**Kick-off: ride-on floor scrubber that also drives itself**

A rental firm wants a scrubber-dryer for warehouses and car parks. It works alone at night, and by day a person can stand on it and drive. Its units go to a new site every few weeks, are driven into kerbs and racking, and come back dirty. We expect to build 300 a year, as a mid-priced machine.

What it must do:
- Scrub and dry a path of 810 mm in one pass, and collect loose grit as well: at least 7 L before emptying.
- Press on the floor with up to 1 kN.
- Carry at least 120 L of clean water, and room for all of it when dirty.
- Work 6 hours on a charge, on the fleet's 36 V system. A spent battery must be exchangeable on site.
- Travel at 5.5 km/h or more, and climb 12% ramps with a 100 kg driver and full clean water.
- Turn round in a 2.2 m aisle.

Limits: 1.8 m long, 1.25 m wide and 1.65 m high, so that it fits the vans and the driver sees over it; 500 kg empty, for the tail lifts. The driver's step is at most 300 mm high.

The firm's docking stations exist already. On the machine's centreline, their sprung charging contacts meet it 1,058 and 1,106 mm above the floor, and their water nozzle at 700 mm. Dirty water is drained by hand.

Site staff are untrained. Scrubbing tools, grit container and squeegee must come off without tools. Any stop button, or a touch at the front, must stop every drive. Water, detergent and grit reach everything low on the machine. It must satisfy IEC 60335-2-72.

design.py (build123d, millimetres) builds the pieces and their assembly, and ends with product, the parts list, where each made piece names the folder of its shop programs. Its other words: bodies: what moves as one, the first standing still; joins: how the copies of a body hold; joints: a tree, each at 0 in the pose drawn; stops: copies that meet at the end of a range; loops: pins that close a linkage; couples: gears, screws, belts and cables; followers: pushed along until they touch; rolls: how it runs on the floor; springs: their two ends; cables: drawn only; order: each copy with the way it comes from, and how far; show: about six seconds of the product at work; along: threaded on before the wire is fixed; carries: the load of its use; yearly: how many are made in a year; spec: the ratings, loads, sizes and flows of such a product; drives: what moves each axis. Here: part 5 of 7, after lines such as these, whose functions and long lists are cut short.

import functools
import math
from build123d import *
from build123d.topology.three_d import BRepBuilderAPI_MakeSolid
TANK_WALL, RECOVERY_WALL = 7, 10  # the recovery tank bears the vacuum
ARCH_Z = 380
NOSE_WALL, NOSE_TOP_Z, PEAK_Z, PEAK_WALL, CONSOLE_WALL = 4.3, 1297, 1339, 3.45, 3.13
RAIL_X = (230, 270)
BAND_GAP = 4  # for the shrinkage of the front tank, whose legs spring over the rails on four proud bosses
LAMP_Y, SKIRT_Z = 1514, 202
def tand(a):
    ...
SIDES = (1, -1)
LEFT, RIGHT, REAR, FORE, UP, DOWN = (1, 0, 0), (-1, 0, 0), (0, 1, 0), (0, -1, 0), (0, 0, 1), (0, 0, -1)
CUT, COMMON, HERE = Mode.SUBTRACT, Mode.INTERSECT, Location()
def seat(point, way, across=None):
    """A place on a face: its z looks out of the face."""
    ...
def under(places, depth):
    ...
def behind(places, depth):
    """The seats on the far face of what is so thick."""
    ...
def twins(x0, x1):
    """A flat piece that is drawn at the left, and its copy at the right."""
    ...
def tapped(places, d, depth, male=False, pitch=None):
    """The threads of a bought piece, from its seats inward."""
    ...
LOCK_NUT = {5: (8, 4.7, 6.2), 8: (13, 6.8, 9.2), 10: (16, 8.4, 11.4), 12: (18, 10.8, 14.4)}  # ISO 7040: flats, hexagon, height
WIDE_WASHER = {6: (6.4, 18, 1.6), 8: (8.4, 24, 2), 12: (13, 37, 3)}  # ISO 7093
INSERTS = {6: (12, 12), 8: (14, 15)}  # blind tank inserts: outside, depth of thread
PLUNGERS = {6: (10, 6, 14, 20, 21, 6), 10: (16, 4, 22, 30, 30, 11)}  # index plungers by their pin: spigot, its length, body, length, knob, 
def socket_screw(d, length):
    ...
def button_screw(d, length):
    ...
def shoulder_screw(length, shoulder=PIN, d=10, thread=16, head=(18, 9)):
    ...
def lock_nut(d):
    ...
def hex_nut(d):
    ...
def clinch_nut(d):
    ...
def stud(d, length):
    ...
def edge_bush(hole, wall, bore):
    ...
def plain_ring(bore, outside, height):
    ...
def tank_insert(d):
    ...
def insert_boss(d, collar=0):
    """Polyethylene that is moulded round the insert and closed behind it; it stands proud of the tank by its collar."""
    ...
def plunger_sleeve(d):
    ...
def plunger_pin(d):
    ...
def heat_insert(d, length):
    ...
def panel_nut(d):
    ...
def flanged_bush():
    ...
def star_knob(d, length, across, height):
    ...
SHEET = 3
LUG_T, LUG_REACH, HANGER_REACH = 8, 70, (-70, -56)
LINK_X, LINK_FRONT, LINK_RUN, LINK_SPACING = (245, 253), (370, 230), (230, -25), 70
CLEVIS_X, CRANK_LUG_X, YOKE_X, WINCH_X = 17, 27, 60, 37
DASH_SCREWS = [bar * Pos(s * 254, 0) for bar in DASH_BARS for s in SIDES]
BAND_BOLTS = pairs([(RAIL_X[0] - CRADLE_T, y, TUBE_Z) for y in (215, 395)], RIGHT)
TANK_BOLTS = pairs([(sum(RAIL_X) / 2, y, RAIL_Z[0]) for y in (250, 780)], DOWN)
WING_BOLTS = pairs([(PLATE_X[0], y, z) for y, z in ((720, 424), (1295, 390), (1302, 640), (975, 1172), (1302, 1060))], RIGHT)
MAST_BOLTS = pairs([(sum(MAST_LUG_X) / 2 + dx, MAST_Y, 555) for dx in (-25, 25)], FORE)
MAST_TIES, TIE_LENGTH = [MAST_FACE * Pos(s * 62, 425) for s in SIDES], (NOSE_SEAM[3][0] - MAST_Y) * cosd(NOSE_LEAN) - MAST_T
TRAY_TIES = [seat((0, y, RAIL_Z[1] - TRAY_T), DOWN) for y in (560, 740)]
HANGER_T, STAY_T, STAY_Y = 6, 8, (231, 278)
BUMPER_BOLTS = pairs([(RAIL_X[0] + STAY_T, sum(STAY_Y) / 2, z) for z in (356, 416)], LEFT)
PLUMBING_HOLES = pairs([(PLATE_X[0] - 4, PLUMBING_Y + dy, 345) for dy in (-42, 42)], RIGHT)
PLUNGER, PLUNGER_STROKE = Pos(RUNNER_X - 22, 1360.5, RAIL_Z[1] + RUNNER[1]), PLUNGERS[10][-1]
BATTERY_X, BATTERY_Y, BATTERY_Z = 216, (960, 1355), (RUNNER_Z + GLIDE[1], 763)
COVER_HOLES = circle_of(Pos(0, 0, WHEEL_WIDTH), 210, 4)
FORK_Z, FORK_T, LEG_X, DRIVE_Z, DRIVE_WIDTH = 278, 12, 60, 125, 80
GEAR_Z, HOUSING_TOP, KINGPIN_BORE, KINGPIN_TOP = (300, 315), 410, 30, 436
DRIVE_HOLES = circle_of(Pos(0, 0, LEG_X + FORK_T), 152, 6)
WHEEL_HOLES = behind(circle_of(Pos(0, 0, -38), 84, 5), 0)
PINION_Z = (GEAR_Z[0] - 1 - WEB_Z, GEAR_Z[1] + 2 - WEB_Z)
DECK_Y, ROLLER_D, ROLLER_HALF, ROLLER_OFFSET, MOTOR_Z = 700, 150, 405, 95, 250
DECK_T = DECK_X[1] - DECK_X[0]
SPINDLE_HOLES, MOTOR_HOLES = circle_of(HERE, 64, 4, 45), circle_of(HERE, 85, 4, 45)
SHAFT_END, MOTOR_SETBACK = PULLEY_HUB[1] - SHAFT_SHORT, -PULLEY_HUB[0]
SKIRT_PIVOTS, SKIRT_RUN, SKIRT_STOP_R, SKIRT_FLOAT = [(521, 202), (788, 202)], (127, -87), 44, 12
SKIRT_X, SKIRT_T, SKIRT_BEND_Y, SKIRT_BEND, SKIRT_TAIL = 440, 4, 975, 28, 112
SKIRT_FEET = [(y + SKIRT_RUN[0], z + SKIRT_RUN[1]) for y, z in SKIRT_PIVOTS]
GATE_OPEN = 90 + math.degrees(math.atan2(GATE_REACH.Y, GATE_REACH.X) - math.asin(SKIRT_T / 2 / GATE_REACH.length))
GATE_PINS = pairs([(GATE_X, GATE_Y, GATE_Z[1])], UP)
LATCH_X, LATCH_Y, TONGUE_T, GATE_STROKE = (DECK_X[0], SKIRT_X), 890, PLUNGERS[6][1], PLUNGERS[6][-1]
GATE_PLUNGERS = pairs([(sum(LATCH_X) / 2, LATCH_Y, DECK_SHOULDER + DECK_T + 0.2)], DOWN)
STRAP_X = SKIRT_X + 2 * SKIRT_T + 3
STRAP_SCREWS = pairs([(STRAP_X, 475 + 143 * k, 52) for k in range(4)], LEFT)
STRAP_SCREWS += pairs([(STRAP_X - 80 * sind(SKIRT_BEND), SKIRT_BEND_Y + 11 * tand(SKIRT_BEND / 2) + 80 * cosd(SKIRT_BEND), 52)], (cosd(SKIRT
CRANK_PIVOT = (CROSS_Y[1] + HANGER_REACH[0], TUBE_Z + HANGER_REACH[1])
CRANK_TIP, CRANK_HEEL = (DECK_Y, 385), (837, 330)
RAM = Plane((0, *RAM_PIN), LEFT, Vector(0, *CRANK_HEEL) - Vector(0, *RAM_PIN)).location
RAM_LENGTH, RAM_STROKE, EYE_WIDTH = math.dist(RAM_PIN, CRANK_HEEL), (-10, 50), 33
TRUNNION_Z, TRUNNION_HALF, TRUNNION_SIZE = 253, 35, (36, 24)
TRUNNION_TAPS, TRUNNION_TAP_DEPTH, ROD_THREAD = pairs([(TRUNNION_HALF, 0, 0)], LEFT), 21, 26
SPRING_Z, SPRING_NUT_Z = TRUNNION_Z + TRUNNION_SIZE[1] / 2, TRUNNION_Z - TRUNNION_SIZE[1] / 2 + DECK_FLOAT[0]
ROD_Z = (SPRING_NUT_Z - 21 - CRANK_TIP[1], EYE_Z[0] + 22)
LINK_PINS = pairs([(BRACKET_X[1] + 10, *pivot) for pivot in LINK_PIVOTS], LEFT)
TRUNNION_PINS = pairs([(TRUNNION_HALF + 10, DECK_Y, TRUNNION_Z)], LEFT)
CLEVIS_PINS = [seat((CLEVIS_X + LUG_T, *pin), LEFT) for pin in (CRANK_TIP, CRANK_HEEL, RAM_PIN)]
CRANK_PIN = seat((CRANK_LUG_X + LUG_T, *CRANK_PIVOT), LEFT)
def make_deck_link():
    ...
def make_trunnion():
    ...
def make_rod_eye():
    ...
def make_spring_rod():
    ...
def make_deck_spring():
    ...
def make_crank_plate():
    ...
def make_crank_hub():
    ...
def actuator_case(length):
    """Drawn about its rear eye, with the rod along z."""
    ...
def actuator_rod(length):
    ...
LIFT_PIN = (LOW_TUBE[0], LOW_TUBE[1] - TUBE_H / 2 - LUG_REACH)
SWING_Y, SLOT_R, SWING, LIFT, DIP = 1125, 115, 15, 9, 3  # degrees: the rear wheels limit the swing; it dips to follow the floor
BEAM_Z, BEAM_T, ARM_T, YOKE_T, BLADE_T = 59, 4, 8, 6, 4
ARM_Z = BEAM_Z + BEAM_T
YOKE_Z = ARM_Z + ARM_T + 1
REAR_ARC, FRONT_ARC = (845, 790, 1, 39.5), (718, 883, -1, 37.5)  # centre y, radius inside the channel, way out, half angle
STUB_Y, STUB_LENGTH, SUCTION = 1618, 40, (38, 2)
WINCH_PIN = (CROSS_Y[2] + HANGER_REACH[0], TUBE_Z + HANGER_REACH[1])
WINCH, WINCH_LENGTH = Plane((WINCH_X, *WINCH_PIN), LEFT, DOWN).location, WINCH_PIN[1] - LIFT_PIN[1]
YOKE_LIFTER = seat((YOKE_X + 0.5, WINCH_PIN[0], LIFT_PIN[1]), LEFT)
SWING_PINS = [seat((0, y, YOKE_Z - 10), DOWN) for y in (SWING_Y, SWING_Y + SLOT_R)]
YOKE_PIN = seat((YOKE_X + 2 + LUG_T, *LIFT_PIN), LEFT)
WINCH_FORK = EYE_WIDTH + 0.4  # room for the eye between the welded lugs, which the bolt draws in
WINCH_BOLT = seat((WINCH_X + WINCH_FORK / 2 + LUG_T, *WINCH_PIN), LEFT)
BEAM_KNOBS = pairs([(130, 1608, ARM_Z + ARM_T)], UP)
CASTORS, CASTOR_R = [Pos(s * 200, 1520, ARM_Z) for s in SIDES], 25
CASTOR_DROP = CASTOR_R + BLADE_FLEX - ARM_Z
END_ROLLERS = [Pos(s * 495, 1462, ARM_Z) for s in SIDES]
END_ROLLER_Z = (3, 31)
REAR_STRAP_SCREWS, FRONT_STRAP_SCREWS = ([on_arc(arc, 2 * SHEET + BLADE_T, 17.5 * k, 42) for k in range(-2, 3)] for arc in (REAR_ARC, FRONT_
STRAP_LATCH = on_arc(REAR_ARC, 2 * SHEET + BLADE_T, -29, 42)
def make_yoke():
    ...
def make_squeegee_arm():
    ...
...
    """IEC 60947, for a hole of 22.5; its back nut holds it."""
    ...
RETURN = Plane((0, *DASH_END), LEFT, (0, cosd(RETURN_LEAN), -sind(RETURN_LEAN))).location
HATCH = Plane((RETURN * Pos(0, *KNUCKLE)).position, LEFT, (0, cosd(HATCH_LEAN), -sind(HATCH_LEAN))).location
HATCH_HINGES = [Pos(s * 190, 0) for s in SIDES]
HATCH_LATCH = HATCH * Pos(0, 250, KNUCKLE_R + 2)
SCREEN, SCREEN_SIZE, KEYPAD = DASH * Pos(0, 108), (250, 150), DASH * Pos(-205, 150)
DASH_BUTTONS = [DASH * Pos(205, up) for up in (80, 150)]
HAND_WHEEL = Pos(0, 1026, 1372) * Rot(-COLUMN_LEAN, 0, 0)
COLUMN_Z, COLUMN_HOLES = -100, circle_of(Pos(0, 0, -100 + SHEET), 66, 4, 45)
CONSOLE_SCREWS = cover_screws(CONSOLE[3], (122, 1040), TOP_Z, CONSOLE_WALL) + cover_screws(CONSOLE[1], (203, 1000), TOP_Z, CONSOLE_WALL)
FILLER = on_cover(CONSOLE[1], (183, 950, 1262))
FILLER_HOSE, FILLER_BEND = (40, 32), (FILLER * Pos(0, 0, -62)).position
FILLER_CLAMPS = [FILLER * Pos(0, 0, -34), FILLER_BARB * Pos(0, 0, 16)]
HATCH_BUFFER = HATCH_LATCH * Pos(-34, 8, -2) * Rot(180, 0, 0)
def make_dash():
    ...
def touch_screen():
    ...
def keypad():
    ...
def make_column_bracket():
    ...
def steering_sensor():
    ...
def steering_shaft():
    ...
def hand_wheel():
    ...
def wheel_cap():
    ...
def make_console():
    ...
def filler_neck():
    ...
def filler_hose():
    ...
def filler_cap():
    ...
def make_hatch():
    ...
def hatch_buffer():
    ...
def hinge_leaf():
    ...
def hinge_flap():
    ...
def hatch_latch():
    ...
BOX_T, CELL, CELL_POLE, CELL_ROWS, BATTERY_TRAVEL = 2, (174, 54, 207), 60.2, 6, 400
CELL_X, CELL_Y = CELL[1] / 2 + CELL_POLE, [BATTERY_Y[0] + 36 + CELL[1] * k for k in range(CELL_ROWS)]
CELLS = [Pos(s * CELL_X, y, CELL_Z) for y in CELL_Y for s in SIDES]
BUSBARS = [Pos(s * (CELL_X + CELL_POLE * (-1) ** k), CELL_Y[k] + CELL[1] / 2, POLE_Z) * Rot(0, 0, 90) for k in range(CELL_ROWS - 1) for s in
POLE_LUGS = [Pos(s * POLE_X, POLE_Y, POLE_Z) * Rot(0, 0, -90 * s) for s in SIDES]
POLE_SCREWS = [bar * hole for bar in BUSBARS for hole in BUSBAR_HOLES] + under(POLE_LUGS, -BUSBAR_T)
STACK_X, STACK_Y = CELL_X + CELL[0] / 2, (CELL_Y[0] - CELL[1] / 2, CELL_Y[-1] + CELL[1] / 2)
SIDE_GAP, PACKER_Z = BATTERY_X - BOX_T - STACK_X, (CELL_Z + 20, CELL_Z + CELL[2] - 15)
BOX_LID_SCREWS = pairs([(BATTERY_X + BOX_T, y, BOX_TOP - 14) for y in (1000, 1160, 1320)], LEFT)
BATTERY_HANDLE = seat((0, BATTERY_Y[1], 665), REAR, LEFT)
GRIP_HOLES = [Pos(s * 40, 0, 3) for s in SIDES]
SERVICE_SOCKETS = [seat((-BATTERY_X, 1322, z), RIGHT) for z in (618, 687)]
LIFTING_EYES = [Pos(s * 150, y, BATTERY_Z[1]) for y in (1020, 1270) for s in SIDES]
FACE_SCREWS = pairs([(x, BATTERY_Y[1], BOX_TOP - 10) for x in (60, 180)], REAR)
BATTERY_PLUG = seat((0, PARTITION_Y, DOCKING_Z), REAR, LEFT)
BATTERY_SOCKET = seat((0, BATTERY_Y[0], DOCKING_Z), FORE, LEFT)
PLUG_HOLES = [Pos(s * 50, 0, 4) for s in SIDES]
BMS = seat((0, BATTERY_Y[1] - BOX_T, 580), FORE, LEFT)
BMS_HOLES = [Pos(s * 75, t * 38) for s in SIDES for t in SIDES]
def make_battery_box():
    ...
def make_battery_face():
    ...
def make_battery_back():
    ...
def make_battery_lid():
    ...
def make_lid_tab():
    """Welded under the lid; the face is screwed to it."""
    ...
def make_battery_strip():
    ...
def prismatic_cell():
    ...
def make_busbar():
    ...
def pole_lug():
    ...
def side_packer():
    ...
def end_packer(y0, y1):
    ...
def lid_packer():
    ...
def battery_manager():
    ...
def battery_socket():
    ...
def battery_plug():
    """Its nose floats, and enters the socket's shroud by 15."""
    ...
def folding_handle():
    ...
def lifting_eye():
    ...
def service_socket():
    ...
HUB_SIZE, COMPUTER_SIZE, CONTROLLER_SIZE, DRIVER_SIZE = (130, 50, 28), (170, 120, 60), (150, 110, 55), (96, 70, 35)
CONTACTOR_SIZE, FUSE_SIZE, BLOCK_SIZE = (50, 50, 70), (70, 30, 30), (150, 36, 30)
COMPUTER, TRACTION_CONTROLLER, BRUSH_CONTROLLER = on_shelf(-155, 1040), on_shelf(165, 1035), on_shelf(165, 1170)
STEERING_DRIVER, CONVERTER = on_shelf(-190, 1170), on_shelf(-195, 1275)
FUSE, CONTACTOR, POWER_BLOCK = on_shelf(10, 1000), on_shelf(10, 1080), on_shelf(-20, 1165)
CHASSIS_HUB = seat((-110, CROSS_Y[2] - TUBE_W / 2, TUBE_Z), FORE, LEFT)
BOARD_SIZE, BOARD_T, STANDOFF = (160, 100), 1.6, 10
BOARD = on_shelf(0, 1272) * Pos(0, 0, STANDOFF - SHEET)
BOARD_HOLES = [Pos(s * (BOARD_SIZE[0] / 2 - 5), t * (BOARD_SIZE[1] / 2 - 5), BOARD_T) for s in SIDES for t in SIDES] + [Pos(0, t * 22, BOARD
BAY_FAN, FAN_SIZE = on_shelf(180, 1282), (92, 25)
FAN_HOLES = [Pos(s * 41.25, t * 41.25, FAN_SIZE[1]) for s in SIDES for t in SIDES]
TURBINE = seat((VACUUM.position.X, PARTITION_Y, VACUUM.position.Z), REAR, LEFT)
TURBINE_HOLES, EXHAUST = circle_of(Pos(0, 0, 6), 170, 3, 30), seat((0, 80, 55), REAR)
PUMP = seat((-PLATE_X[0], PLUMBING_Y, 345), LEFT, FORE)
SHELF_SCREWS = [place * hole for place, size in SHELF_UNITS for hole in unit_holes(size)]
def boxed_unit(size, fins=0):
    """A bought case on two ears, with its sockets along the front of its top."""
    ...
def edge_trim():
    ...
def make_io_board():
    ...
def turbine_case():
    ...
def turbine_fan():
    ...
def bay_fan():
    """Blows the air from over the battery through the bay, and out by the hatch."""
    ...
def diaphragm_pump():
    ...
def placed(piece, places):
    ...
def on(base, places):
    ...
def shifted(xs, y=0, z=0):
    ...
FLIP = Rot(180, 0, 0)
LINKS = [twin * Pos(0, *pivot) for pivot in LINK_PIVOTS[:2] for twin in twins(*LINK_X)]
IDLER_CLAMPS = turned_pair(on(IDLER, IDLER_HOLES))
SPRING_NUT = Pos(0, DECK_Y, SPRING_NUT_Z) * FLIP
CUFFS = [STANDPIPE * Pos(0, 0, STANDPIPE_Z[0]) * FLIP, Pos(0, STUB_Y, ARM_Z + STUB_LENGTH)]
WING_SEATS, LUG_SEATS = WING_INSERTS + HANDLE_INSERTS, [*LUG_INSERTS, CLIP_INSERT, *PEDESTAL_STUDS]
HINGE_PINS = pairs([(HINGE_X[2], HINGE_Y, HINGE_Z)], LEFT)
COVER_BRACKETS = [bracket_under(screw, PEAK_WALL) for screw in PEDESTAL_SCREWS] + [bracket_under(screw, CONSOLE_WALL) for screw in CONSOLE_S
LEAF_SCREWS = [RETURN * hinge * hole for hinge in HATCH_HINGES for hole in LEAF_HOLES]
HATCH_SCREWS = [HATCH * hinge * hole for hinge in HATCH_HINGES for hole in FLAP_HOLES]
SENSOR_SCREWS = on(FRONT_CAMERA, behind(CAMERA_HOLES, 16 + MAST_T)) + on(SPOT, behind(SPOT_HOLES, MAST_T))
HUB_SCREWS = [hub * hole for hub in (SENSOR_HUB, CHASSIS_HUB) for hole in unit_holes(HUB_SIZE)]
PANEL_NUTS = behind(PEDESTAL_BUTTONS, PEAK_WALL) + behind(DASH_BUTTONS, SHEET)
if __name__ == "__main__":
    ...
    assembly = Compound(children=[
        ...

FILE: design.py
        *placed(button_screw(6, 16), STRAP_SCREWS),  # Skirt screw
        *placed(clinch_nut(6), behind(STRAP_SCREWS, STRAP_X - SKIRT_X)),  # Skirt nut
        *placed(make_deck_link(), LINKS),  # Deck link
        *placed(flanged_bush(), under(LINK_PINS, 10)),  # Link bush
        *placed(shoulder_screw(10), LINK_PINS),  # Link pin
        Pos(0, DECK_Y, TRUNNION_Z) * make_trunnion(),  # Trunnion-1
        *placed(flanged_bush(), under(TRUNNION_PINS, 10)),  # Trunnion bush
        *placed(shoulder_screw(10), TRUNNION_PINS),  # Trunnion pin
        Pos(0, *CRANK_TIP) * make_rod_eye(),  # Rod eye-1
        Pos(0, *CRANK_TIP) * make_spring_rod(),  # Spring rod-1
        Pos(0, DECK_Y, SPRING_Z) * make_deck_spring(),  # Deck spring-1
        SPRING_NUT * plain_ring(*WIDE_WASHER[12]),  # Spring washer-1
        SPRING_NUT * Pos(0, 0, 3) * lock_nut(12),  # Spring nut-1
        *placed(make_crank_plate(), twins(CLEVIS_X, CLEVIS_X + LUG_T)),  # Crank plate
        seat((0, *CRANK_PIVOT), LEFT) * make_crank_hub(),  # Crank hub-1
        CRANK_PIN * shoulder_screw(70),  # Crank pin-1
        CRANK_PIN * FLIP * Pos(0, 0, 70) * lock_nut(10),  # Crank nut-1
        *placed(shoulder_screw(50), CLEVIS_PINS),  # Clevis pin
        *placed(lock_nut(10), behind(CLEVIS_PINS, 50)),  # Clevis nut
        RAM * actuator_case(RAM_LENGTH),  # Deck actuator-1
        RAM * actuator_rod(RAM_LENGTH),  # Deck actuator rod-1
        HERE * make_yoke(),  # Yoke-1
        YOKE_PIN * shoulder_screw(140),  # Yoke pin-1
        YOKE_PIN * FLIP * Pos(0, 0, 140) * lock_nut(10),  # Yoke nut-1
        WINCH * actuator_case(WINCH_LENGTH),  # Squeegee actuator-1
        WINCH * actuator_rod(WINCH_LENGTH),  # Squeegee actuator rod-1
        YOKE_LIFTER * shoulder_screw(40),  # Lift pin-1
        YOKE_LIFTER * FLIP * Pos(0, 0, 40) * lock_nut(10),  # Lift nut-1
        WINCH_BOLT * socket_screw(12, 65),  # Actuator bolt-1
        WINCH_BOLT * FLIP * Pos(0, 0, WINCH_FORK + 2 * LUG_T) * lock_nut(12),  # Actuator nut-1
        HERE * make_squeegee_arm(),  # Squeegee arm-1
        Pos(0, SWING_Y, YOKE_Z) * FLIP * flanged_bush(),  # Swing bush-1
        *placed(shoulder_screw(10), SWING_PINS),  # Swing pin
        *placed(hex_nut(10), behind(SWING_PINS, 10 + YOKE_T)),  # Swing nut
        *placed(castor_fork(), CASTORS),  # Castor
        *placed(plain_ring(8.1, 2 * CASTOR_R, 21), [castor * seat((-10.5, 0, CASTOR_DROP), LEFT) for castor in CASTORS]),  # Castor wheel
        *placed(lock_nut(10), under(CASTORS, -ARM_T)),  # Castor nut
        HERE * make_beam_top(),  # Beam top-1
        HERE * make_beam_wall(REAR_ARC, REAR_STRAP_SCREWS),  # Rear beam wall-1
        HERE * make_blade(REAR_ARC, REAR_STRAP_SCREWS),  # Rear blade-1
        HERE * make_blade_strap(REAR_ARC, REAR_STRAP_SCREWS),  # Rear blade strap-1
        HERE * make_beam_wall(FRONT_ARC, FRONT_STRAP_SCREWS),  # Front beam wall-1
        HERE * make_blade(FRONT_ARC, FRONT_STRAP_SCREWS),  # Front blade-1
        HERE * make_blade_strap(FRONT_ARC, FRONT_STRAP_SCREWS),  # Front blade strap-1
        *placed(button_screw(5, 12), REAR_STRAP_SCREWS + FRONT_STRAP_SCREWS),  # Blade screw
        *placed(clinch_nut(5), behind(REAR_STRAP_SCREWS + FRONT_STRAP_SCREWS, 2 * SHEET + BLADE_T)),  # Blade nut
        STRAP_LATCH * toggle_latch(),  # Strap latch-1
        Pos(0, STUB_Y, ARM_Z) * make_suction_stub(),  # Suction stub-1
        *placed(hose_cuff(), CUFFS),  # Hose cuff
        *placed(make_roller_post(), END_ROLLERS),  # Roller post
        *placed(make_end_roller(), END_ROLLERS),  # End roller
        *placed(plain_ring(*WIDE_WASHER[6]), under(END_ROLLERS, 9.7 - END_ROLLER_Z[1]) + IDLER_CLAMPS),  # Roller washer
        *placed(button_screw(6, 12), under(END_ROLLERS, 8.1 - END_ROLLER_Z[1]) + under(IDLER_CLAMPS, -WIDE_WASHER[6][2])),  # Roller screw
        *placed(star_knob(8, 20, 44, 30), BEAM_KNOBS),  # Beam knob
        *placed(hex_nut(8), behind(BEAM_KNOBS, ARM_T + BEAM_T)),  # Beam nut
        HERE * make_bumper_band(),  # Bumper band-1
        HERE * make_bumper_shelf(),  # Bumper shelf-1
        HERE * safety_edge(),  # Safety edge-1
        *placed(make_bumper_hanger(), [HERE, Pos(0, 2 * STAY_Y[0] - HANGER_T) * Rot(0, 0, 180)]),  # Bumper hanger
        *placed(make_bumper_post(), shifted((BUMPER_POST[0], -BUMPER_POST[0]), BUMPER_POST[1], BUMPER_SHELF_Z)),  # Bumper post
        HERE * bristle_skirt(),  # Bristle skirt-1
        HERE * make_bristle_strip(),  # Bristle strip-1
        *placed(button_screw(5, 12), BRISTLE_SCREWS),  # Bristle screw
        *placed(clinch_nut(5), behind(BRISTLE_SCREWS, BRISTLE_T + 2 + SHEET)),  # Bristle nut
        *placed(make_bumper_stay(), twins(RAIL_X[0], RAIL_X[0] + STAY_T)),  # Bumper stay
        *placed(button_screw(8, 16), BUMPER_BOLTS),  # Bumper bolt
        HERE * make_front_tank(),  # Front tank-1
        HERE * make_wing(1),  # Left wing-1
        HERE * make_wing(-1),  # Right wing-1
        HERE * make_recovery_tank(),  # Recovery tank-1
        *placed(tank_insert(8), BAND_INSERTS),  # Band insert
        *placed(insert_boss(8, BAND_GAP), BAND_INSERTS),  # Band insert boss
        *placed(tank_insert(8), WING_SEATS),  # Wing insert
        *placed(tank_insert(6), LAMP_INSERTS),  # Lamp insert
        *placed(tank_insert(8), TANK_INSERTS),  # Tank insert
        *placed(insert_boss(8), WING_SEATS + TANK_INSERTS),  # Insert boss
        *placed(tank_insert(6), LUG_SEATS),  # Lug insert
        *placed(insert_boss(6), LAMP_INSERTS + LUG_SEATS + ARM_INSERTS),  # Small insert boss
        *placed(socket_screw(8, 60), BAND_BOLTS),  # Band bolt
        *placed(socket_screw(8, 20), WING_BOLTS),  # Wing bolt
        *placed(socket_screw(8, 70), TANK_BOLTS),  # Tank bolt
        *placed(socket_screw(8, 16), TRAY_TIES),  # Tray bolt
        *placed(socket_screw(8, 25), MAST_TIES),  # Tie bolt
        DOCK_BARB * hose_barb(13),  # Hose barb-1
        *placed(hose_barb(25), BALANCE_BARBS),  # Balance barb
        FILLER_BARB * hose_barb(32),  # Filler barb-1
        *placed(edge_bush(ELBOW_HOLE, TANK_WALL, 27.4), ELBOWS),  # Elbow bush
        *placed(tank_elbow(), ELBOWS),  # Tank elbow
        *placed(level_switch(), LEVEL_SWITCHES),  # Level switch
        *placed(tank_boss(BOSS, FITTING, 32), LEVEL_BOSSES),  # Tank boss
        *placed(tank_boss(NECK, NECK - 8, 56), NECKS),  # Tank neck
        POCKET_CAP * tank_pot(NECK, NECK - 8, 56, 120),  # Detergent pot-1
        POCKET_CUP * tank_pot(CUP_HOLE, CUP_HOLE - 6, CUP_HOLE + 8, 45),  # Cup holder-1
        BAND_VENT * tank_vent(),  # Tank vent-1
        *placed(make_overflow_pipe(), behind(OVERFLOWS, OVERFLOW_Z[0] - ARCH_Z)),  # Overflow pipe
        *placed(tank_cap(), under([POCKET_CAP, *NECKS[1:]], -3)),  # Tank cap
        *placed(make_wing_tie(), WING_TIES[:4]),  # Wing tie
        *placed(make_rear_wing_tie(), WING_TIES[4:]),  # Rear wing tie
        *placed(make_low_brace(), LOW_BRACES),  # Low brace
        *placed(make_high_brace(), HIGH_BRACES),  # High brace
        *placed(make_short_brace(), SHORT_BRACES),  # Short brace
        TALL_BRACE * make_tall_brace(),  # Tall brace-1
        *placed(make_conduit(), behind(POD_CONDUITS, 0)),  # Conduit
        STANDPIPE * Pos(0, 0, STANDPIPE_Z[0]) * make_standpipe(),  # Standpipe-1
        VACUUM * Pos(0, 0, -VACUUM_INSIDE) * make_vacuum_stub(),  # Vacuum stub-1
        DRAIN * Pos(0, 0, -RECOVERY_WALL) * make_drain_stub(),  # Drain stub-1
        STANDPIPE * Pos(0, 0, STANDPIPE_Z[1]) * make_basket(),  # Basket-1
        VACUUM * Pos(0, 0, -VACUUM_INSIDE) * float_cage(),  # Float cage-1
        HERE * lid_seal(),  # Lid seal-1
        HOSE_CLIP * hose_clip(),  # Hose clip-1
        DRAIN * Pos(0, 0, 20) * hose_clamp(PIPE[0]),  # Hose clamp-1
        VACUUM * Pos(0, 0, 5 - VACUUM_INSIDE) * hose_clamp(PIPE[0] + 6),  # Cage clamp-1
        HERE * drain_hose(),  # Drain hose-1
        DRAIN_END * drain_cap(),  # Drain cap-1
        TURBINE * turbine_case(),  # Turbine-1
        TURBINE * turbine_fan(),  # Turbine fan-1
        *placed(socket_screw(6, 16), on(TURBINE, TURBINE_HOLES)),  # Turbine screw
        *placed(clinch_nut(6), behind(on(TURBINE, TURBINE_HOLES), 6 + SHEET)),  # Turbine nut
        TURBINE * FLIP * plain_ring(32, 56, 14),  # Turbine seal-1
        FILTER * strainer(),  # Strainer-1
        FILTER * BARREL * strainer_cap(),  # Strainer cap-1
        PUMP * diaphragm_pump(),  # Pump-1
        *placed(socket_screw(5, 8), PLUMBING_HOLES[1::2]),  # Plumbing screw
        HERE * make_lid(),  # Lid-1
        *placed(tank_insert(6), ARM_INSERTS),  # Lid insert
        *placed(make_hinge_arm(), twins(*HINGE_X[1:])),  # Hinge arm
        *placed(socket_screw(6, 20), under(ARM_INSERTS, -10)),  # Arm screw
        *placed(make_hinge_lug(), [HERE, Pos(0, 2 * HINGE_Y) * Rot(0, 0, 180)]),  # Hinge lug
        *placed(button_screw(6, 16), under(LUG_INSERTS, -8)),  # Lug screw
        *placed(button_screw(8, 95), HINGE_PINS),  # Hinge bolt
        *placed(lock_nut(8), behind(HINGE_PINS, HINGE_X[2] - HINGE_X[0] + DISC_HEIGHT)),  # Hinge nut
        *placed(disc_spring(), behind(HINGE_PINS, HINGE_X[2] - HINGE_X[0])),  # Hinge spring
        HERE * make_pod(1),  # Left pod-1
        HERE * make_pod(-1),  # Right pod-1
        *placed(heat_insert(6, 10), under(POD_CONDUITS[:2], SPIGOT_DEPTH)),  # Pod insert
        *placed(plain_ring(6.4, 17, 3), POD_CONDUITS[:2]),  # Pod washer
        *placed(socket_screw(6, 110), under(POD_CONDUITS[:2], -3)),  # Pod screw
        *placed(depth_camera(*SIDE_CAMERA), [pod_window(s) for s in SIDES]),  # Side camera
        *placed(bridge_handle(), HANDLES),  # Handle
        *placed(socket_screw(8, 30), under(HANDLE_INSERTS, -18)),  # Handle screw
        HERE * make_tail_lamp(1),  # Left tail lamp-1
        HERE * make_tail_lamp(-1),  # Right tail lamp-1
        *placed(socket_screw(6, 12), under(LAMP_INSERTS, -4)),  # Lamp screw
        *placed(plain_ring(6.4, 8, 4), LAMP_INSERTS),  # Lamp sleeve
        *placed(lamp_module(), [cheek_lamp(s) for s in SIDES] + shifted((345, -345), 1550, SKIRT_Z + 3)),  # Lamp module
        HERE * make_mast(),  # Mast-1
        HERE * make_pedestal_plate(),  # Pedestal plate-1
        *placed(plain_ring(*WIDE_WASHER[8]), MAST_BOLTS),  # Mast washer
        *placed(socket_screw(8, 16), under(MAST_BOLTS, -2)),  # Mast bolt
        *placed(shoulder_screw(4, 8, 6, 10, (15, 4)), under(PEDESTAL_STUDS, -4)),  # Pedestal stud
        *placed(make_steep_bracket(), COVER_BRACKETS[0:2] + COVER_BRACKETS[4:6]),  # Steep bracket
        *placed(make_leaning_bracket(), COVER_BRACKETS[2:4] + COVER_BRACKETS[6:8]),  # Leaning bracket
        HERE * make_pedestal(),  # Pedestal-1
        *placed(button_screw(5, 10), PEDESTAL_SCREWS),  # Pedestal screw
        *placed(clinch_nut(5), behind(PEDESTAL_SCREWS, PEAK_WALL + SHEET) + behind(CONSOLE_SCREWS, CONSOLE_WALL + SHEET)),  # Bracket nut
        LIDAR * lidar_base(),  # Lidar base-1
        LIDAR * lidar_head(),  # Lidar head-1
        *placed(socket_screw(4, 16), on(LIDAR, LIDAR_HOLES)),  # Lidar screw
        PEDESTAL_BUTTONS[0] * panel_button(38, 24, PEAK_WALL),  # Rear stop button-1
        PEDESTAL_BUTTONS[1] * panel_button(26, 9, PEAK_WALL),  # Start button-1
        *placed(panel_nut(22), PANEL_NUTS),  # Button nut
        FRONT_CAMERA * depth_camera(*CAMERA_FACE),  # Front camera-1
        SPOT * spot_lamp(),  # Warning spot-1
        *placed(button_screw(4, 10), SENSOR_SCREWS),  # Sensor screw
        FILL_VALVE * fill_valve(),  # Fill valve-1
        *placed(button_screw(4, 8), on(FILL_VALVE, FILL_HOLES)),  # Fill valve screw
        *placed(boxed_unit(HUB_SIZE), [SENSOR_HUB, CHASSIS_HUB]),  # Hub
        *placed(button_screw(5, 8), HUB_SCREWS),  # Hub screw
        HERE * make_nose(),  # Nose-1
        *placed(make_screw_cup(), CUPS),  # Screw cup
        *placed(socket_screw(5, 8), under(CUPS, CUP_LENGTH - 3)),  # Nose screw
        HERE * make_head_lens(1),  # Left head lens-1
        HERE * make_head_lens(-1),  # Right head lens-1
        PORT * make_port_plate(),  # Port plate-1
        *placed(heat_insert(4, 6), under(on(PORT, PORT_HOLES), 2)),  # Port insert
        *placed(button_screw(4, 8), on(PORT, PORT_HOLES)),  # Port screw
        CONTACTS * contact_block(),  # Contact block-1
        *placed(contact_strip(), on(CONTACTS, CONTACT_STRIPS)),  # Contact strip
        *placed(button_screw(5, 16), on(CONTACTS, CONTACT_HOLES)),  # Contact screw
        *placed(lock_nut(5), on(CONTACTS, behind(CONTACT_HOLES, 4 + NOSE_WALL))),  # Contact nut
        NOSE_FACE * make_flap(),  # Flap-1
        *placed(pot_magnet(), MAGNETS),  # Flap magnet
        HERE * make_dash(),  # Dash-1
        *placed(button_screw(6, 12), DASH_SCREWS),  # Dash screw
        HERE * make_column_bracket(),  # Column bracket-1
        SCREEN * touch_screen(),  # Screen-1
        KEYPAD * keypad(),  # Keypad-1
        DASH_BUTTONS[0] * panel_button(40, 30, SHEET),  # Stop button-1
        DASH_BUTTONS[1] * panel_button(26, 14, SHEET),  # Key switch-1
        HAND_WHEEL * steering_sensor(),  # Steering sensor-1
        HAND_WHEEL * steering_shaft(),  # Steering shaft-1
        *placed(button_screw(5, 10), on(HAND_WHEEL, COLUMN_HOLES)),  # Column screw
        HAND_WHEEL * hand_wheel(),  # Hand wheel-1
        HAND_WHEEL * wheel_cap(),  # Wheel cap-1
        HAND_WHEEL * Pos(0, 0, -36) * plain_ring(*WIDE_WASHER[8]),  # Hand wheel washer-1
        HAND_WHEEL * Pos(0, 0, -34) * button_screw(8, 16),  # Hand wheel screw-1
        HERE * make_console(),  # Console-1
        *placed(button_screw(5, 10), CONSOLE_SCREWS),  # Console screw
        FILLER * filler_neck(),  # Filler neck-1
        *placed(panel_nut(40), behind([FILLER], CONSOLE_WALL)),  # Filler nut
        FILLER * filler_cap(),  # Filler cap-1
        HERE * filler_hose(),  # Filler hose-1
        *placed(hose_clamp(FILLER_HOSE[0]), FILLER_CLAMPS),  # Filler clamp
        HATCH * make_hatch(),  # Hatch-1
        *placed(hinge_leaf(), on(RETURN, HATCH_HINGES)),  # Hinge leaf
        *placed(hinge_flap(), on(HATCH, HATCH_HINGES)),  # Hinge flap
        *placed(button_screw(5, 8), LEAF_SCREWS),  # Leaf screw
        *placed(clinch_nut(5), behind(LEAF_SCREWS, 3 + SHEET)),  # Leaf nut
        *placed(button_screw(5, 6), HATCH_SCREWS),  # Hatch screw
        HATCH_LATCH * hatch_latch(),  # Hatch latch-1
        HATCH_BUFFER * hatch_buffer(),  # Hatch buffer-1
        HERE * make_battery_box(),  # Battery box-1
        HERE * make_battery_face(),  # Battery face-1
        HERE * make_battery_back(),  # Battery back-1
        HERE * make_battery_lid(),  # Battery lid-1
        HERE * make_lid_tab(),  # Lid tab-1
        *placed(make_battery_strip(), twins(BATTERY_X, BATTERY_X + SHEET)),  # Battery strip
        *placed(button_screw(4, 6), BOX_LID_SCREWS + FACE_SCREWS),  # Battery screw
        *placed(clinch_nut(4), behind(BOX_LID_SCREWS + FACE_SCREWS, 2 * BOX_T)),  # Battery nut
        *placed(prismatic_cell(), CELLS),  # Cell
        *placed(make_busbar(), BUSBARS),  # Busbar

        *placed(pole_lug(), POLE_LUGS),  # Pole lug
        *placed(button_screw(6, 10), POLE_SCREWS),  # Pole screw
        *placed(side_packer(), shifted((STACK_X + SIDE_GAP / 2, -STACK_X - SIDE_GAP / 2))),  # Side packer
        *placed(end_packer(BATTERY_Y[0] + BOX_T, STACK_Y[0]), shifted((130, -130))),  # Front packer
        *placed(end_packer(STACK_Y[1], BATTERY_Y[1] - BOX_T), shifted((130, -130))),  # Rear packer
        *placed(lid_packer(), shifted((CELL_X + 5, -CELL_X - 5))),  # Lid packer
        *placed(stud(5, 30), under(on(BMS, BMS_HOLES), BOX_T)),  # Manager stud
        *placed(lock_nut(5), under(on(BMS, BMS_HOLES), -20)),  # Manager nut
        BMS * battery_manager(),  # Battery manager-1
        BATTERY_SOCKET * battery_socket(),  # Battery socket-1
        *placed(service_socket(), SERVICE_SOCKETS),  # Service socket
        *placed(panel_nut(20), behind(SERVICE_SOCKETS, BOX_T)),  # Socket nut
        *placed(button_screw(5, 12), on(BATTERY_SOCKET, PLUG_HOLES)),  # Socket screw
        BATTERY_HANDLE * folding_handle(),  # Battery handle-1
        *placed(button_screw(5, 12), on(BATTERY_HANDLE, GRIP_HOLES)),  # Grip screw
        *placed(hex_nut(5), behind(on(BATTERY_SOCKET, PLUG_HOLES), 4 + BOX_T) + behind(on(BATTERY_HANDLE, GRIP_HOLES), 3 + BOX_T)),  # Box nut
        *placed(lifting_eye(), LIFTING_EYES),  # Lifting eye
        PLUNGER * plunger_sleeve(10),  # Plunger sleeve-1
        PLUNGER * plunger_pin(10),  # Plunger pin-1
        BATTERY_PLUG * battery_plug(),  # Battery plug-1
        *placed(button_screw(5, 10), on(BATTERY_PLUG, PLUG_HOLES)),  # Plug screw
        *placed(clinch_nut(5), behind(on(BATTERY_PLUG, PLUG_HOLES), 4 + SHEET)),  # Plug nut
        COMPUTER * boxed_unit(COMPUTER_SIZE, 14),  # Computer-1
        TRACTION_CONTROLLER * boxed_unit(CONTROLLER_SIZE, 10),  # Traction controller-1
        BRUSH_CONTROLLER * boxed_unit(CONTROLLER_SIZE, 10),  # Brush controller-1
        STEERING_DRIVER * boxed_unit(DRIVER_SIZE, 8),  # Steering driver-1
        CONVERTER * boxed_unit(DRIVER_SIZE, 8),  # Converter-1
        FUSE * boxed_unit(FUSE_SIZE),  # Main fuse-1
        CONTACTOR * boxed_unit(CONTACTOR_SIZE),  # Contactor-1
        POWER_BLOCK * boxed_unit(BLOCK_SIZE),  # Power block-1
        *placed(button_screw(5, 8), SHELF_SCREWS),  # Shelf screw
        *placed(clinch_nut(5), behind(SHELF_SCREWS, 3 + SHEET)),  # Shelf nut
        BAY_FAN * bay_fan(),  # Bay fan-1
        *placed(socket_screw(4, 30), on(BAY_FAN, FAN_HOLES)),  # Fan screw
        *placed(clinch_nut(4), behind(on(BAY_FAN, FAN_HOLES), FAN_SIZE[1] + SHEET)),  # Fan nut
        HERE * edge_trim(),  # Edge trim-1
        BOARD * make_io_board(),  # Control board-1
        *placed(plain_ring(3, 4.2, STANDOFF), on(BOARD, under(BOARD_HOLES, BOARD_T + STANDOFF))),  # Standoff
        *placed(button_screw(3, 6), on(BOARD, BOARD_HOLES)),  # Board screw
    ])

STEEL, C45, ALLOY, STAINLESS, ALUMINIUM = "mild steel S235", "steel C45", "alloy steel 42CrMo4", "stainless steel 304", "aluminium 6061-T6"
PE, ABS, NYLON, ACETAL, GUM = "HDPE", "ABS", "PA6-GF30", "acetal (POM)", "rubber NR"
BLACK, GREY, PALE, LIGHT_PAINT = "#232325 paint", "#48484b paint", "#b4b4b8 paint", "#d2d0d6 paint"
ZINC, BRIGHT, DARK_SCREW = "zinc steel", "stainless steel", "blackened steel"
LIGHT, DARK, BLACK_PLASTIC, CYAN, RED, TYRE = "#d2d0d6 plastic", "#48484b plastic", "#1c1c1e plastic", "#1fd2f0 plastic", "#ee6a5c plastic", "#262628 plastic"
WHEEL_DRIVE = "wheel drive: brushless motor 36 V 1500 W, planetary gearbox 22:1, spring brake and encoder"
STEERING_SERVO = "servo motor 36 V 200 W with planetary gearbox 40:1"
BRUSH_MOTOR = "sealed brushless motor 36 V 650 W, 1800 rpm"
DECK_ACTUATOR = "self-locking linear actuator 24 V, 3 kN, stroke 60, with end switches and potentiometer"
SQUEEGEE_ACTUATOR = "self-locking linear actuator 24 V, 1 kN, stroke 30, long tube, with end switches"
VACUUM_TURBINE = "bypass vacuum motor 36 V 550 W, 15 kPa"
LIDAR_UNIT = "32-beam lidar, 360 degrees, 24 V 10 W, Ethernet"
STEERING_SENSOR = "steer-by-wire sensor with friction brake, 24 V, CAN"
CHARGING_CONTACTS = "charging contact plate, two poles, 48 V 60 A, with blocking diode"
STOP_BUTTON = "emergency stop switch 22, two contacts, 24 V"
PEDAL_UNIT = "floor pedal with return spring and two Hall channels, 5 V"
GATE_PLUNGER = "stainless index plunger M10, pin 6, with spring and rest position"
BATTERY_PLUNGER = "weld-in index plunger, pin 10, with spring"
STRAINER = "tank strainer M36 x 3 with shut-off cock and screw cap, for hose 13"
WET_BEARING = "stainless sealed ball bearing 6004-2RS"
SQUEEGEE_STROKE = [math.floor((WINCH_PIN[0] - LIFT_PIN[0]) * tand(angle)) for angle in (-DIP, LIFT)]
BUTTON_THREAD = tapped([HERE], 22, 20, True, 1.5)


def made(folder, material, finish, **more):
    return {"folder": folder, "material": material, "finish": finish, **more}


def bought(name, grams, material, finish, **more):
    return {"bought": name, "grams": grams, "material": material, "finish": finish, **more}


def standard(name, finish=None):
    return {"bought": name, "finish": finish} if finish else {"bought": name}


def hard_clinch_nut(d):
    """Of hardened stainless steel: a clinch nut must be harder than its sheet."""
    return {**standard(f"CLINCH M{d}", BRIGHT), "material": "stainless steel 420"}


def tank_fixing(d, brass=True, kind="flush"):
    """A blind brass insert and the polyethylene boss that is moulded round it are sold as one."""
    unit = f"spin-weld polyethylene boss with blind brass insert M{d}, {kind}"
    return bought(unit, {6: 9, 8: 14}[d], "brass C360", "brass", threads=tapped([HERE], d, INSERTS[d][1])) if brass else bought(unit, d / 2, PE, "#8a8a8e plastic")


def some(name, *numbers):
    return [f"{name}-{k}" for k in numbers]


def each(name, count):
    return some(name, *range(1, count + 1))


def joined(kind, host, copies):
    return [[copy, host, kind] for copy in copies]


def paired(kind, hosts, copies):
    return [[copy, host, kind] for host, copy in zip(hosts, copies)]


def way_of(place):
    return list(Plane(place).z_dir)


def put(copies, way=None, travel=45, **more):
    return {"put": copies, "from": list(way), "travel": travel, **more} if way else {"put": copies, **more}


def steered(copies, *moves):
    """The way out by several moves of (direction, length)."""
    return put(copies, path=[[c * length for c in way] for way, length in moves])


def fit(name, places, travel=45, only=None):
    """Each copy comes in along its own axis."""
    return [put(some(name, k), way_of(place), travel) for k, place in enumerate(places, 1) if only is None or k in only]


def group(name, *steps):
    return {"group": name, "steps": list(steps)}


def hinge(name, base, moves, at, axis=LEFT, **more):
    return {"name": name, "type": "hinge", "on": base, "moves": moves, "at": list(at.position if isinstance(at, Location) else at), "axis": list(axis), **more}


def slide(name, base, moves, at, axis, travel, **more):
    return {**hinge(name, base, moves, at, axis, **more), "type": "slide", "range": list(travel)}


def pinned(first, second, at):
    return {"between": [first, second], "at": list(at), "axis": list(LEFT)}


def skirt_joints(side, s):
    x, gate = s * SKIRT_X, f"{side} gate"
    return [
        hinge(gate, "deck", gate, GATE_PINS[s < 0], (0, 0, -s), range=[0, round(GATE_OPEN, 1)], after={f"{gate} plunger": GATE_STROKE}),
        slide(f"{gate} plunger", gate, f"{gate} plunger", GATE_PLUNGERS[s < 0], UP, (0, GATE_STROKE), holds_by=[f"Gate plunger {part}-{1 + (s < 0)}" for part in ("sleeve", "pin")]),
        hinge(f"{side} skirt", gate, f"front {side} skirt link", (x, *SKIRT_PIVOTS[0]), range=[0, SKIRT_FLOAT]),
        hinge(f"{side} skirt pivot", f"front {side} skirt link", f"{side} skirt", (x, *SKIRT_FEET[0])),
        hinge(f"rear {side} skirt link", gate, f"rear {side} skirt link", (x, *SKIRT_PIVOTS[1])),
    ]


def bossed(name, places, boss, before=0, only=None):
    """Each insert comes in its boss; so many bosses of that kind are counted before its first."""
    return [put([f"{name}-{k}", f"{boss}-{before + k}"], way_of(place)) for k, place in enumerate(places, 1) if only is None or k in only]


def gate_steps(side, k, out, inward):
    """The gate is built aside with its links and its skirt, and hung on the deck."""
    links = [f"Wide skirt link-{k}", f"Skirt link-{k}"]
    return [
        group(f"{side} gate",
            put([f"Skirt carrier-{k}"]),
            put([f"Gate knuckle-{k}"], FORE),
            put([f"Gate tongue-{k}"], inward),
            put([f"@{side} skirt"], DOWN),
            put(links, inward),
            put(some("Skirt pin", k, k + 2, k + 4, k + 6), out),
            put(some("Skirt stop", k, k + 2), out),
        ),
        put([f"@{side} gate"], out, 80),
        put([f"Gate pin-{k}"], UP, 80),
        put([f"Gate nut-{k}"], DOWN, 25),
        put([f"Gate plunger sleeve-{k}", f"Gate plunger pin-{k}"], UP),
    ]


LINK_MID = sum(LINK_X) / 2
product = {
    "name": "Autonomous ride-on scrubber",
    "yearly": 300,
    "pieces": {
        # Chassis
        "Rail": made("rail", STEEL, BLACK),
        "Front tube": made("front_tube", STEEL, BLACK),
        "Mast lug": made("mast_lug", STEEL, BLACK),
        "Crush tube": made("crush_tube", STEEL, BLACK),
        "Long crush tube": made("long_crush_tube", STEEL, BLACK),
        "Tank tray": made("tank_tray", STEEL, BLACK),
        "Tie sleeve": made("tie_sleeve", STEEL, BLACK),
        "Cross tube": made("cross_tube", STEEL, BLACK),
        "Rear tube": made("rear_tube", STEEL, BLACK),
        "Low tube": made("low_tube", STEEL, BLACK),
        "Side plate": made("side_plate", STEEL, BLACK),
        "Lead bush": bought("rubber grommet for a 12 hole", 1, "rubber EPDM", "black rubber"),
        "Dash bush": bought("sealing grommet for a 46 hole and hose 40", 3, "rubber EPDM", "black rubber"),
        "Dash grommet": bought("sealing grommet for a 12 hole and cable 4", 1, "rubber EPDM", "black rubber"),
        "Cradle": made("cradle", STEEL, BLACK),
        "Cradle rib": made("cradle_rib", STEEL, BLACK),
        "Link bracket": made("link_bracket", STEEL, BLACK),
        "Hanger lug": made("hanger_lug", STEEL, BLACK),
        "Tube lug": made("tube_lug", STEEL, BLACK),
        "Axle tube": made("axle_tube", STEEL, BLACK),
        "Stub": made("stub", STEEL, "steel"),
        "Centring cam": made("centring_cam", STEEL, BLACK),
        "Left runner": made("left_runner", STEEL, BLACK),
        "Right runner": made("right_runner", STEEL, BLACK),
        "Battery stop": made("battery_stop", STEEL, BLACK),
        "Glide tape": bought("self-adhesive polyamide glide tape 10 x 1", 5, "PA6", "white plastic"),
        "Hold-down": made("hold_down", STEEL, BLACK),
        "Partition": made("partition", STEEL, BLACK),
        "Shelf": made("shelf", STEEL, BLACK),
        "Bulkhead": made("bulkhead", STEEL, BLACK),
        "Window frame": made("window_frame", STEEL, GREY),
        "Dash bar": made("dash_bar", STEEL, BLACK),
        "Platform": made("platform", STEEL, BLACK),
        "Tunnel top": made("tunnel_top", STEEL, BLACK),
        "Tunnel side": made("tunnel_side", STEEL, BLACK),
        "Safety mat": bought("presence mat 155 x 180, 24 V", 400, "rubber NBR", "black rubber"),
        "Pedal base": bought(PEDAL_UNIT, 260, ALUMINIUM, BLACK),
        "Pedal treadle": bought(PEDAL_UNIT, 120, NYLON, BLACK_PLASTIC),
        "Pedal screw": standard("ISO7380 M5x10", DARK_SCREW),
        "Pedal nut": standard("CLINCH M5"),
        # Rear wheels
        "Rear wheel": bought("polyurethane wheel 304 x 90 on an aluminium centre", 7600, ALUMINIUM, TYRE, threads=tapped(under(COVER_HOLES, 2), 5, 14)),
        "Wheel bearing inner ring": bought("sealed ball bearing 6206-2RS", 70, "bearing steel 100Cr6", "steel"),
        "Wheel bearing outer ring": bought("sealed ball bearing 6206-2RS", 130, "bearing steel 100Cr6", "steel"),
        "Stub washer": bought("wide washer ISO 7093 M12", 22, STEEL, ZINC),
        "Stub screw": standard("ISO4762 M12x25"),
        "Wheel cover": made("wheel_cover", "aluminium 5052-H32", "aluminium"),
        "Cover screw": standard("ISO7380 M5x12", DARK_SCREW),
        # Steering and traction
        "Kingpin housing": made("kingpin_housing", ALUMINIUM, "aluminium"),
        "Housing screw": standard("ISO4762 M8x20"),
        "Kingpin bearing inner ring": bought("sealed ball bearing 6210-2RS", 170, "bearing steel 100Cr6", "steel"),
        "Kingpin bearing outer ring": bought("sealed ball bearing 6210-2RS", 290, "bearing steel 100Cr6", "steel"),
        "Kingpin": made("kingpin", C45, "steel", threads=tapped([Pos(0, 0, HOUSING_TOP + 13)], 50, 14, True, 1.5)),
        "Kingpin nut": bought("self-locking bearing nut KM10, M50 x 1.5", 140, STEEL, "steel", threads=tapped([Pos(0, 0, 11)], 50, 11, False, 1.5)),
        "Encoder ring": bought("absolute ring encoder 45, 24 V, CAN", 90, ALUMINIUM, "aluminium"),
        "Encoder reader": bought("reading head of the ring encoder, 24 V, CAN", 40, NYLON, BLACK_PLASTIC),
        "Reader screw": standard("ISO4762 M4x35"),
        "Steering gear": made("steering_gear", C45, "steel"),
        "Gear stop": standard("ISO2338 10x16"),
        "Cradle stop": standard("ISO2338 10x14"),
        "Front gear guard": made("front_gear_guard", STEEL, BLACK),
        "Rear gear guard": made("rear_gear_guard", STEEL, BLACK),
        "Guard screw": standard("ISO7380 M6x10"),
        "Fork": made("fork", STEEL, BLACK),
        "Fork guard": made("fork_guard", STEEL, BLACK),
        "Fork screw": standard("ISO4762 M8x35"),
        "Wheel drive": bought(WHEEL_DRIVE, 19400, ALUMINIUM, BLACK, threads=tapped(under(DRIVE_HOLES, FORK_T), 8, 14)),
        "Wheel drive flange": bought(WHEEL_DRIVE, 1600, ALLOY, "steel", threads=tapped(under(WHEEL_HOLES, 10), 10, 13)),
        "Drive screw": standard("ISO4762 M8x25"),
        "Drive wheel": bought("polyurethane drive wheel 250 x 80 on an iron centre", 7500, "cast iron", TYRE),
        "Wheel screw": standard("ISO4762 M10x20"),
        "Steering servo": bought(STEERING_SERVO, 3440, ALUMINIUM, BLACK),
        "Servo shaft": bought(STEERING_SERVO, 160, ALLOY, "steel", threads=tapped([Pos(0, 0, PINION_Z[0]) * FLIP], 8, 17)),
        "Servo screw": standard("ISO4762 M6x18"),
        "Pinion": made("pinion", C45, "steel"),
        "Pinion washer": bought("wide washer ISO 7093 M8", 6, STEEL, ZINC),
        "Pinion screw": standard("ISO7380 M8x16"),
        # Scrub deck
        "Hood": made("hood", STAINLESS, BLACK),
        "Left deck side": made("left_deck_side", STAINLESS, BLACK),
        "Right deck side": made("right_deck_side", STAINLESS, BLACK),
        "Spray bar": made("spray_bar", STAINLESS, BLACK),
        "Spray inlet": made("spray_inlet", STAINLESS, BLACK),
        "Deck lug": made("deck_lug", STAINLESS, BLACK),
        "Trunnion lug": made("trunnion_lug", STAINLESS, BLACK),
        "Gate bracket": made("gate_bracket", STAINLESS, BLACK),
        "Gate gusset": made("gate_gusset", STAINLESS, BLACK),
        "Gate keeper": made("gate_keeper", STAINLESS, BLACK),
        "Door pin": standard("ISO2338 6x12"),
        "Spindle housing": made("spindle_housing", ALUMINIUM, "aluminium"),
        "Spindle bearing inner ring": bought(WET_BEARING, 25, "stainless steel 420", "steel"),
        "Spindle bearing outer ring": bought(WET_BEARING, 44, "stainless steel 420", "steel"),
        "Spindle": made("spindle", STAINLESS, BRIGHT),
        "Drive dog": made("drive_dog", STAINLESS, BRIGHT),
        "Spindle key": bought("parallel key DIN 6885, 5 x 5 x 22", 4, C45, "steel"),
        "Roller pulley": made("roller_pulley", ALUMINIUM, "aluminium"),
        "Spindle washer": bought("wide washer ISO 7093 M8", 6, STEEL, ZINC),
        "Spindle screw": standard("ISO7380 M8x16 A2 thread lock"),
        "Brush motor": bought(BRUSH_MOTOR, 6140, ALUMINIUM, BLACK, threads=tapped(under(MOTOR_HOLES, DECK_T), 5, 15)),
        "Brush motor shaft": bought(BRUSH_MOTOR, 60, ALLOY, "steel", threads=tapped([Pos(0, 0, SHAFT_END + MOTOR_SETBACK)], 6, 14)),
        "Deck screw": standard("ISO10642 M5x16"),
        "Motor ring": made("motor_ring", ALUMINIUM, "aluminium"),
        "Flange screw": standard("ISO10642 M5x30"),
        "Motor pulley": made("motor_pulley", ALUMINIUM, "aluminium"),
        "Motor washer": bought("wide washer ISO 7093 M6", 3, STEEL, ZINC),
        "Motor screw": standard("ISO7380 M6x12 A2"),
        "Belt": bought("elastic ribbed belt 6 PJ 584", 33, "rubber EPDM", "black rubber"),
        "Belt cover": made("belt_cover", STAINLESS, BLACK),
        "Cover rim": made("cover_rim", STAINLESS, BLACK),
        "Cover sleeve": made("cover_sleeve", STAINLESS, BLACK),
        "Belt cover screw": standard("ISO7380 M5x25 A2", DARK_SCREW),
        "Roller brush": bought("roller brush 150 x 810, nylon bristles", 3400, NYLON, "#2a2a2c plastic"),
        "Idler door": made("idler_door", STAINLESS, BLACK),
        "Idler stub": made("idler_stub", STAINLESS, BRIGHT),
        "Idler bearing inner ring": bought(WET_BEARING, 25, "stainless steel 420", "steel"),
        "Idler bearing outer ring": bought(WET_BEARING, 44, "stainless steel 420", "steel"),
        "Idler hub": made("idler_hub", ALUMINIUM, "aluminium"),
        "Idler washer": bought("wide washer ISO 7093 M8", 6, STEEL, ZINC),
        "Idler screw": standard("ISO7380 M8x16 A2"),
        "Door knob": bought("star knob 30 with stud M6 x 10", 21, NYLON, BLACK_PLASTIC, threads=tapped([HERE], 6, 10, True)),
        "Bin": made("bin", STAINLESS, BLACK),
        "Bin end": made("bin_end", STAINLESS, BLACK),
        "Bin face": made("bin_face", STAINLESS, BLACK),
        "Bin knob": bought("star knob 30 with stud M6 x 8", 21, NYLON, BLACK_PLASTIC, threads=tapped([HERE], 6, 8, True)),
        "Water valve": bought("solenoid valve 24 V 6 W, push-in for tube 13", 180, NYLON, BLACK_PLASTIC),
        # Side skirts
        "Skirt carrier": made("skirt_carrier", STAINLESS, BLACK),
        "Gate knuckle": made("gate_knuckle", STAINLESS, BLACK),
        "Gate pin": bought("stainless shoulder screw ISO 7379 12 x 60, M10", 82, STAINLESS, DARK_SCREW, threads=tapped([Pos(0, 0, -60)], 10, 16, True)),
        "Gate nut": standard("ISO7040 M10", DARK_SCREW),
        "Gate tongue": made("gate_tongue", STAINLESS, BLACK),
        "Gate plunger sleeve": bought(GATE_PLUNGER, 16, STAINLESS, DARK_SCREW, threads=tapped([HERE], PLUNGERS[6][0], TONGUE_T, True)),
        "Gate plunger pin": bought(GATE_PLUNGER, 14, STAINLESS, BLACK_PLASTIC),
        "Wide skirt link": made("wide_skirt_link", STAINLESS, BLACK),
        "Skirt link": made("skirt_link", STAINLESS, BLACK),
        "Skirt stop": standard("ISO2338 6x10"),
        "Skirt pin": bought("low head shoulder screw 8 x 4.5, M6", 8, ALLOY, ZINC, threads=tapped([Pos(0, 0, -4.5)], 6, 5, True)),
        "Left skirt bracket": made("left_skirt_bracket", STAINLESS, BLACK),
        "Left skirt blade": made("left_skirt_blade", GUM, RED),
        "Left skirt strap": made("left_skirt_strap", STAINLESS, BLACK),
        "Right skirt bracket": made("right_skirt_bracket", STAINLESS, BLACK),
        "Right skirt blade": made("right_skirt_blade", GUM, RED),
        "Right skirt strap": made("right_skirt_strap", STAINLESS, BLACK),
        "Skirt screw": standard("ISO7380 M6x16 A2"),
        "Skirt nut": hard_clinch_nut(6),
        # Deck lift
        "Deck link": made("deck_link", STEEL, BLACK),
        "Link bush": bought("flanged polymer bush 12 x 14 x 10", 1, ACETAL, BLACK_PLASTIC),
        "Link pin": bought("shoulder screw ISO 7379 12 x 10, M10", 37, ALLOY, "blackened steel", threads=tapped([Pos(0, 0, -10)], 10, 16, True)),
        "Trunnion": made("trunnion", STEEL, ZINC),
        "Trunnion bush": bought("flanged polymer bush 12 x 14 x 10", 1, ACETAL, BLACK_PLASTIC),
        "Trunnion pin": bought("shoulder screw ISO 7379 12 x 10, M10", 37, ALLOY, "blackened steel", threads=tapped([Pos(0, 0, -10)], 10, 16, True)),
        "Rod eye": made("rod_eye", STAINLESS, BRIGHT),
        "Spring rod": made("spring_rod", STAINLESS, BRIGHT, threads=tapped([Pos(0, 0, ROD_Z[0]) * FLIP], 12, ROD_THREAD, True)),
        "Deck spring": made("deck_spring", "spring steel", ZINC),
        "Spring washer": bought("wide washer ISO 7093 M12", 22, STEEL, ZINC),
        "Spring nut": standard("ISO7040 M12"),
        "Crank plate": made("crank_plate", STEEL, BLACK),
        "Crank hub": made("crank_hub", STEEL, BLACK),
        "Crank pin": bought("shoulder screw ISO 7379 12 x 70, M10", 91, ALLOY, "blackened steel", threads=tapped([Pos(0, 0, -70)], 10, 16, True)),
        "Crank nut": standard("ISO7040 M10"),
        "Clevis pin": bought("shoulder screw ISO 7379 12 x 50, M10", 73, ALLOY, "blackened steel", threads=tapped([Pos(0, 0, -50)], 10, 16, True)),
        "Clevis nut": standard("ISO7040 M10"),
        "Deck actuator": bought(DECK_ACTUATOR, 1500, ALUMINIUM, BLACK),
        "Deck actuator rod": bought(DECK_ACTUATOR, 400, STAINLESS, BRIGHT),
        # Squeegee
        "Yoke": made("yoke", STEEL, BLACK),
        "Yoke pin": bought("shoulder screw ISO 7379 12 x 140, M10", 154, ALLOY, "blackened steel", threads=tapped([Pos(0, 0, -140)], 10, 16, True)),
        "Yoke nut": standard("ISO7040 M10"),
        "Squeegee actuator": bought(SQUEEGEE_ACTUATOR, 1100, ALUMINIUM, BLACK),
        "Squeegee actuator rod": bought(SQUEEGEE_ACTUATOR, 250, STAINLESS, BRIGHT),
        "Lift pin": bought("shoulder screw ISO 7379 12 x 40, M10", 64, ALLOY, "blackened steel", threads=tapped([Pos(0, 0, -40)], 10, 16, True)),
        "Lift nut": standard("ISO7040 M10"),
        "Actuator bolt": standard("ISO4762 M12x65"),
        "Actuator nut": standard("ISO7040 M12"),
        "Squeegee arm": made("squeegee_arm", STEEL, BLACK),
        "Swing bush": bought("flanged polymer bush 12 x 14 x 10", 1, ACETAL, BLACK_PLASTIC),
        "Swing pin": bought("shoulder screw ISO 7379 12 x 10, M10", 37, ALLOY, "blackened steel", threads=tapped([Pos(0, 0, -10)], 10, 16, True)),
        "Swing nut": standard("ISO4032 M10"),
        "Castor": bought("rigid castor 50 with stem M10", 130, STEEL, ZINC, threads=tapped([Pos(0, 0, 24)], 10, 24, True)),
        "Castor wheel": bought("rigid castor 50 with stem M10", 50, NYLON, TYRE),
        "Castor nut": standard("ISO7040 M10"),
        "Beam top": made("beam_top", STAINLESS, GREY),
        "Rear beam wall": made("rear_beam_wall", STAINLESS, GREY),
        "Rear blade": made("rear_blade", GUM, RED),
        "Rear blade strap": made("rear_blade_strap", STAINLESS, GREY),
        "Front beam wall": made("front_beam_wall", STAINLESS, GREY),
        "Front blade": made("front_blade", GUM, RED),
        "Front blade strap": made("front_blade_strap", STAINLESS, GREY),
        "Blade screw": standard("ISO7380 M5x12 A2", DARK_SCREW),
        "Blade nut": hard_clinch_nut(5),
        "Strap latch": bought("toggle latch, stainless", 60, STAINLESS, BRIGHT),
        "Suction stub": made("suction_stub", STAINLESS, GREY),
        "Hose cuff": bought("screw-on hose cuff for hose 38 and pipe 38", 35, "TPU", "black rubber"),
        "Roller post": made("roller_post", STAINLESS, GREY),
        "End roller": made("end_roller", ACETAL, BLACK_PLASTIC),
        "Roller washer": bought("wide washer ISO 7093 M6", 3, STEEL, ZINC),
        "Roller screw": standard("ISO7380 M6x12 A2"),
        "Beam knob": bought("star knob 44 with stud M8 x 20", 30, NYLON, BLACK_PLASTIC, threads=tapped([HERE], 8, 20, True)),
        "Beam nut": bought("weld nut DIN 929 M8, stainless", 6, STAINLESS, "steel", threads=tapped([Pos(0, 0, LOCK_NUT[8][1])], 8, LOCK_NUT[8][1])),
        # Bumper
        "Bumper band": made("bumper_band", STEEL, BLACK),
        "Bumper shelf": made("bumper_shelf", STEEL, BLACK),
        "Safety edge": bought("self-adhesive safety edge 22 with break contact, 24 V", 520, "rubber EPDM", "black rubber"),
        "Bumper hanger": made("bumper_hanger", STEEL, BLACK),
        "Bumper post": made("bumper_post", STEEL, BLACK),
        "Bristle skirt": bought("strip brush 110 high, nylon bristles", 450, NYLON, "#2a2a2c plastic"),
        "Bristle strip": made("bristle_strip", STEEL, BLACK),
        "Bristle screw": standard("ISO7380 M5x12", DARK_SCREW),
        "Bristle nut": standard("CLINCH M5"),
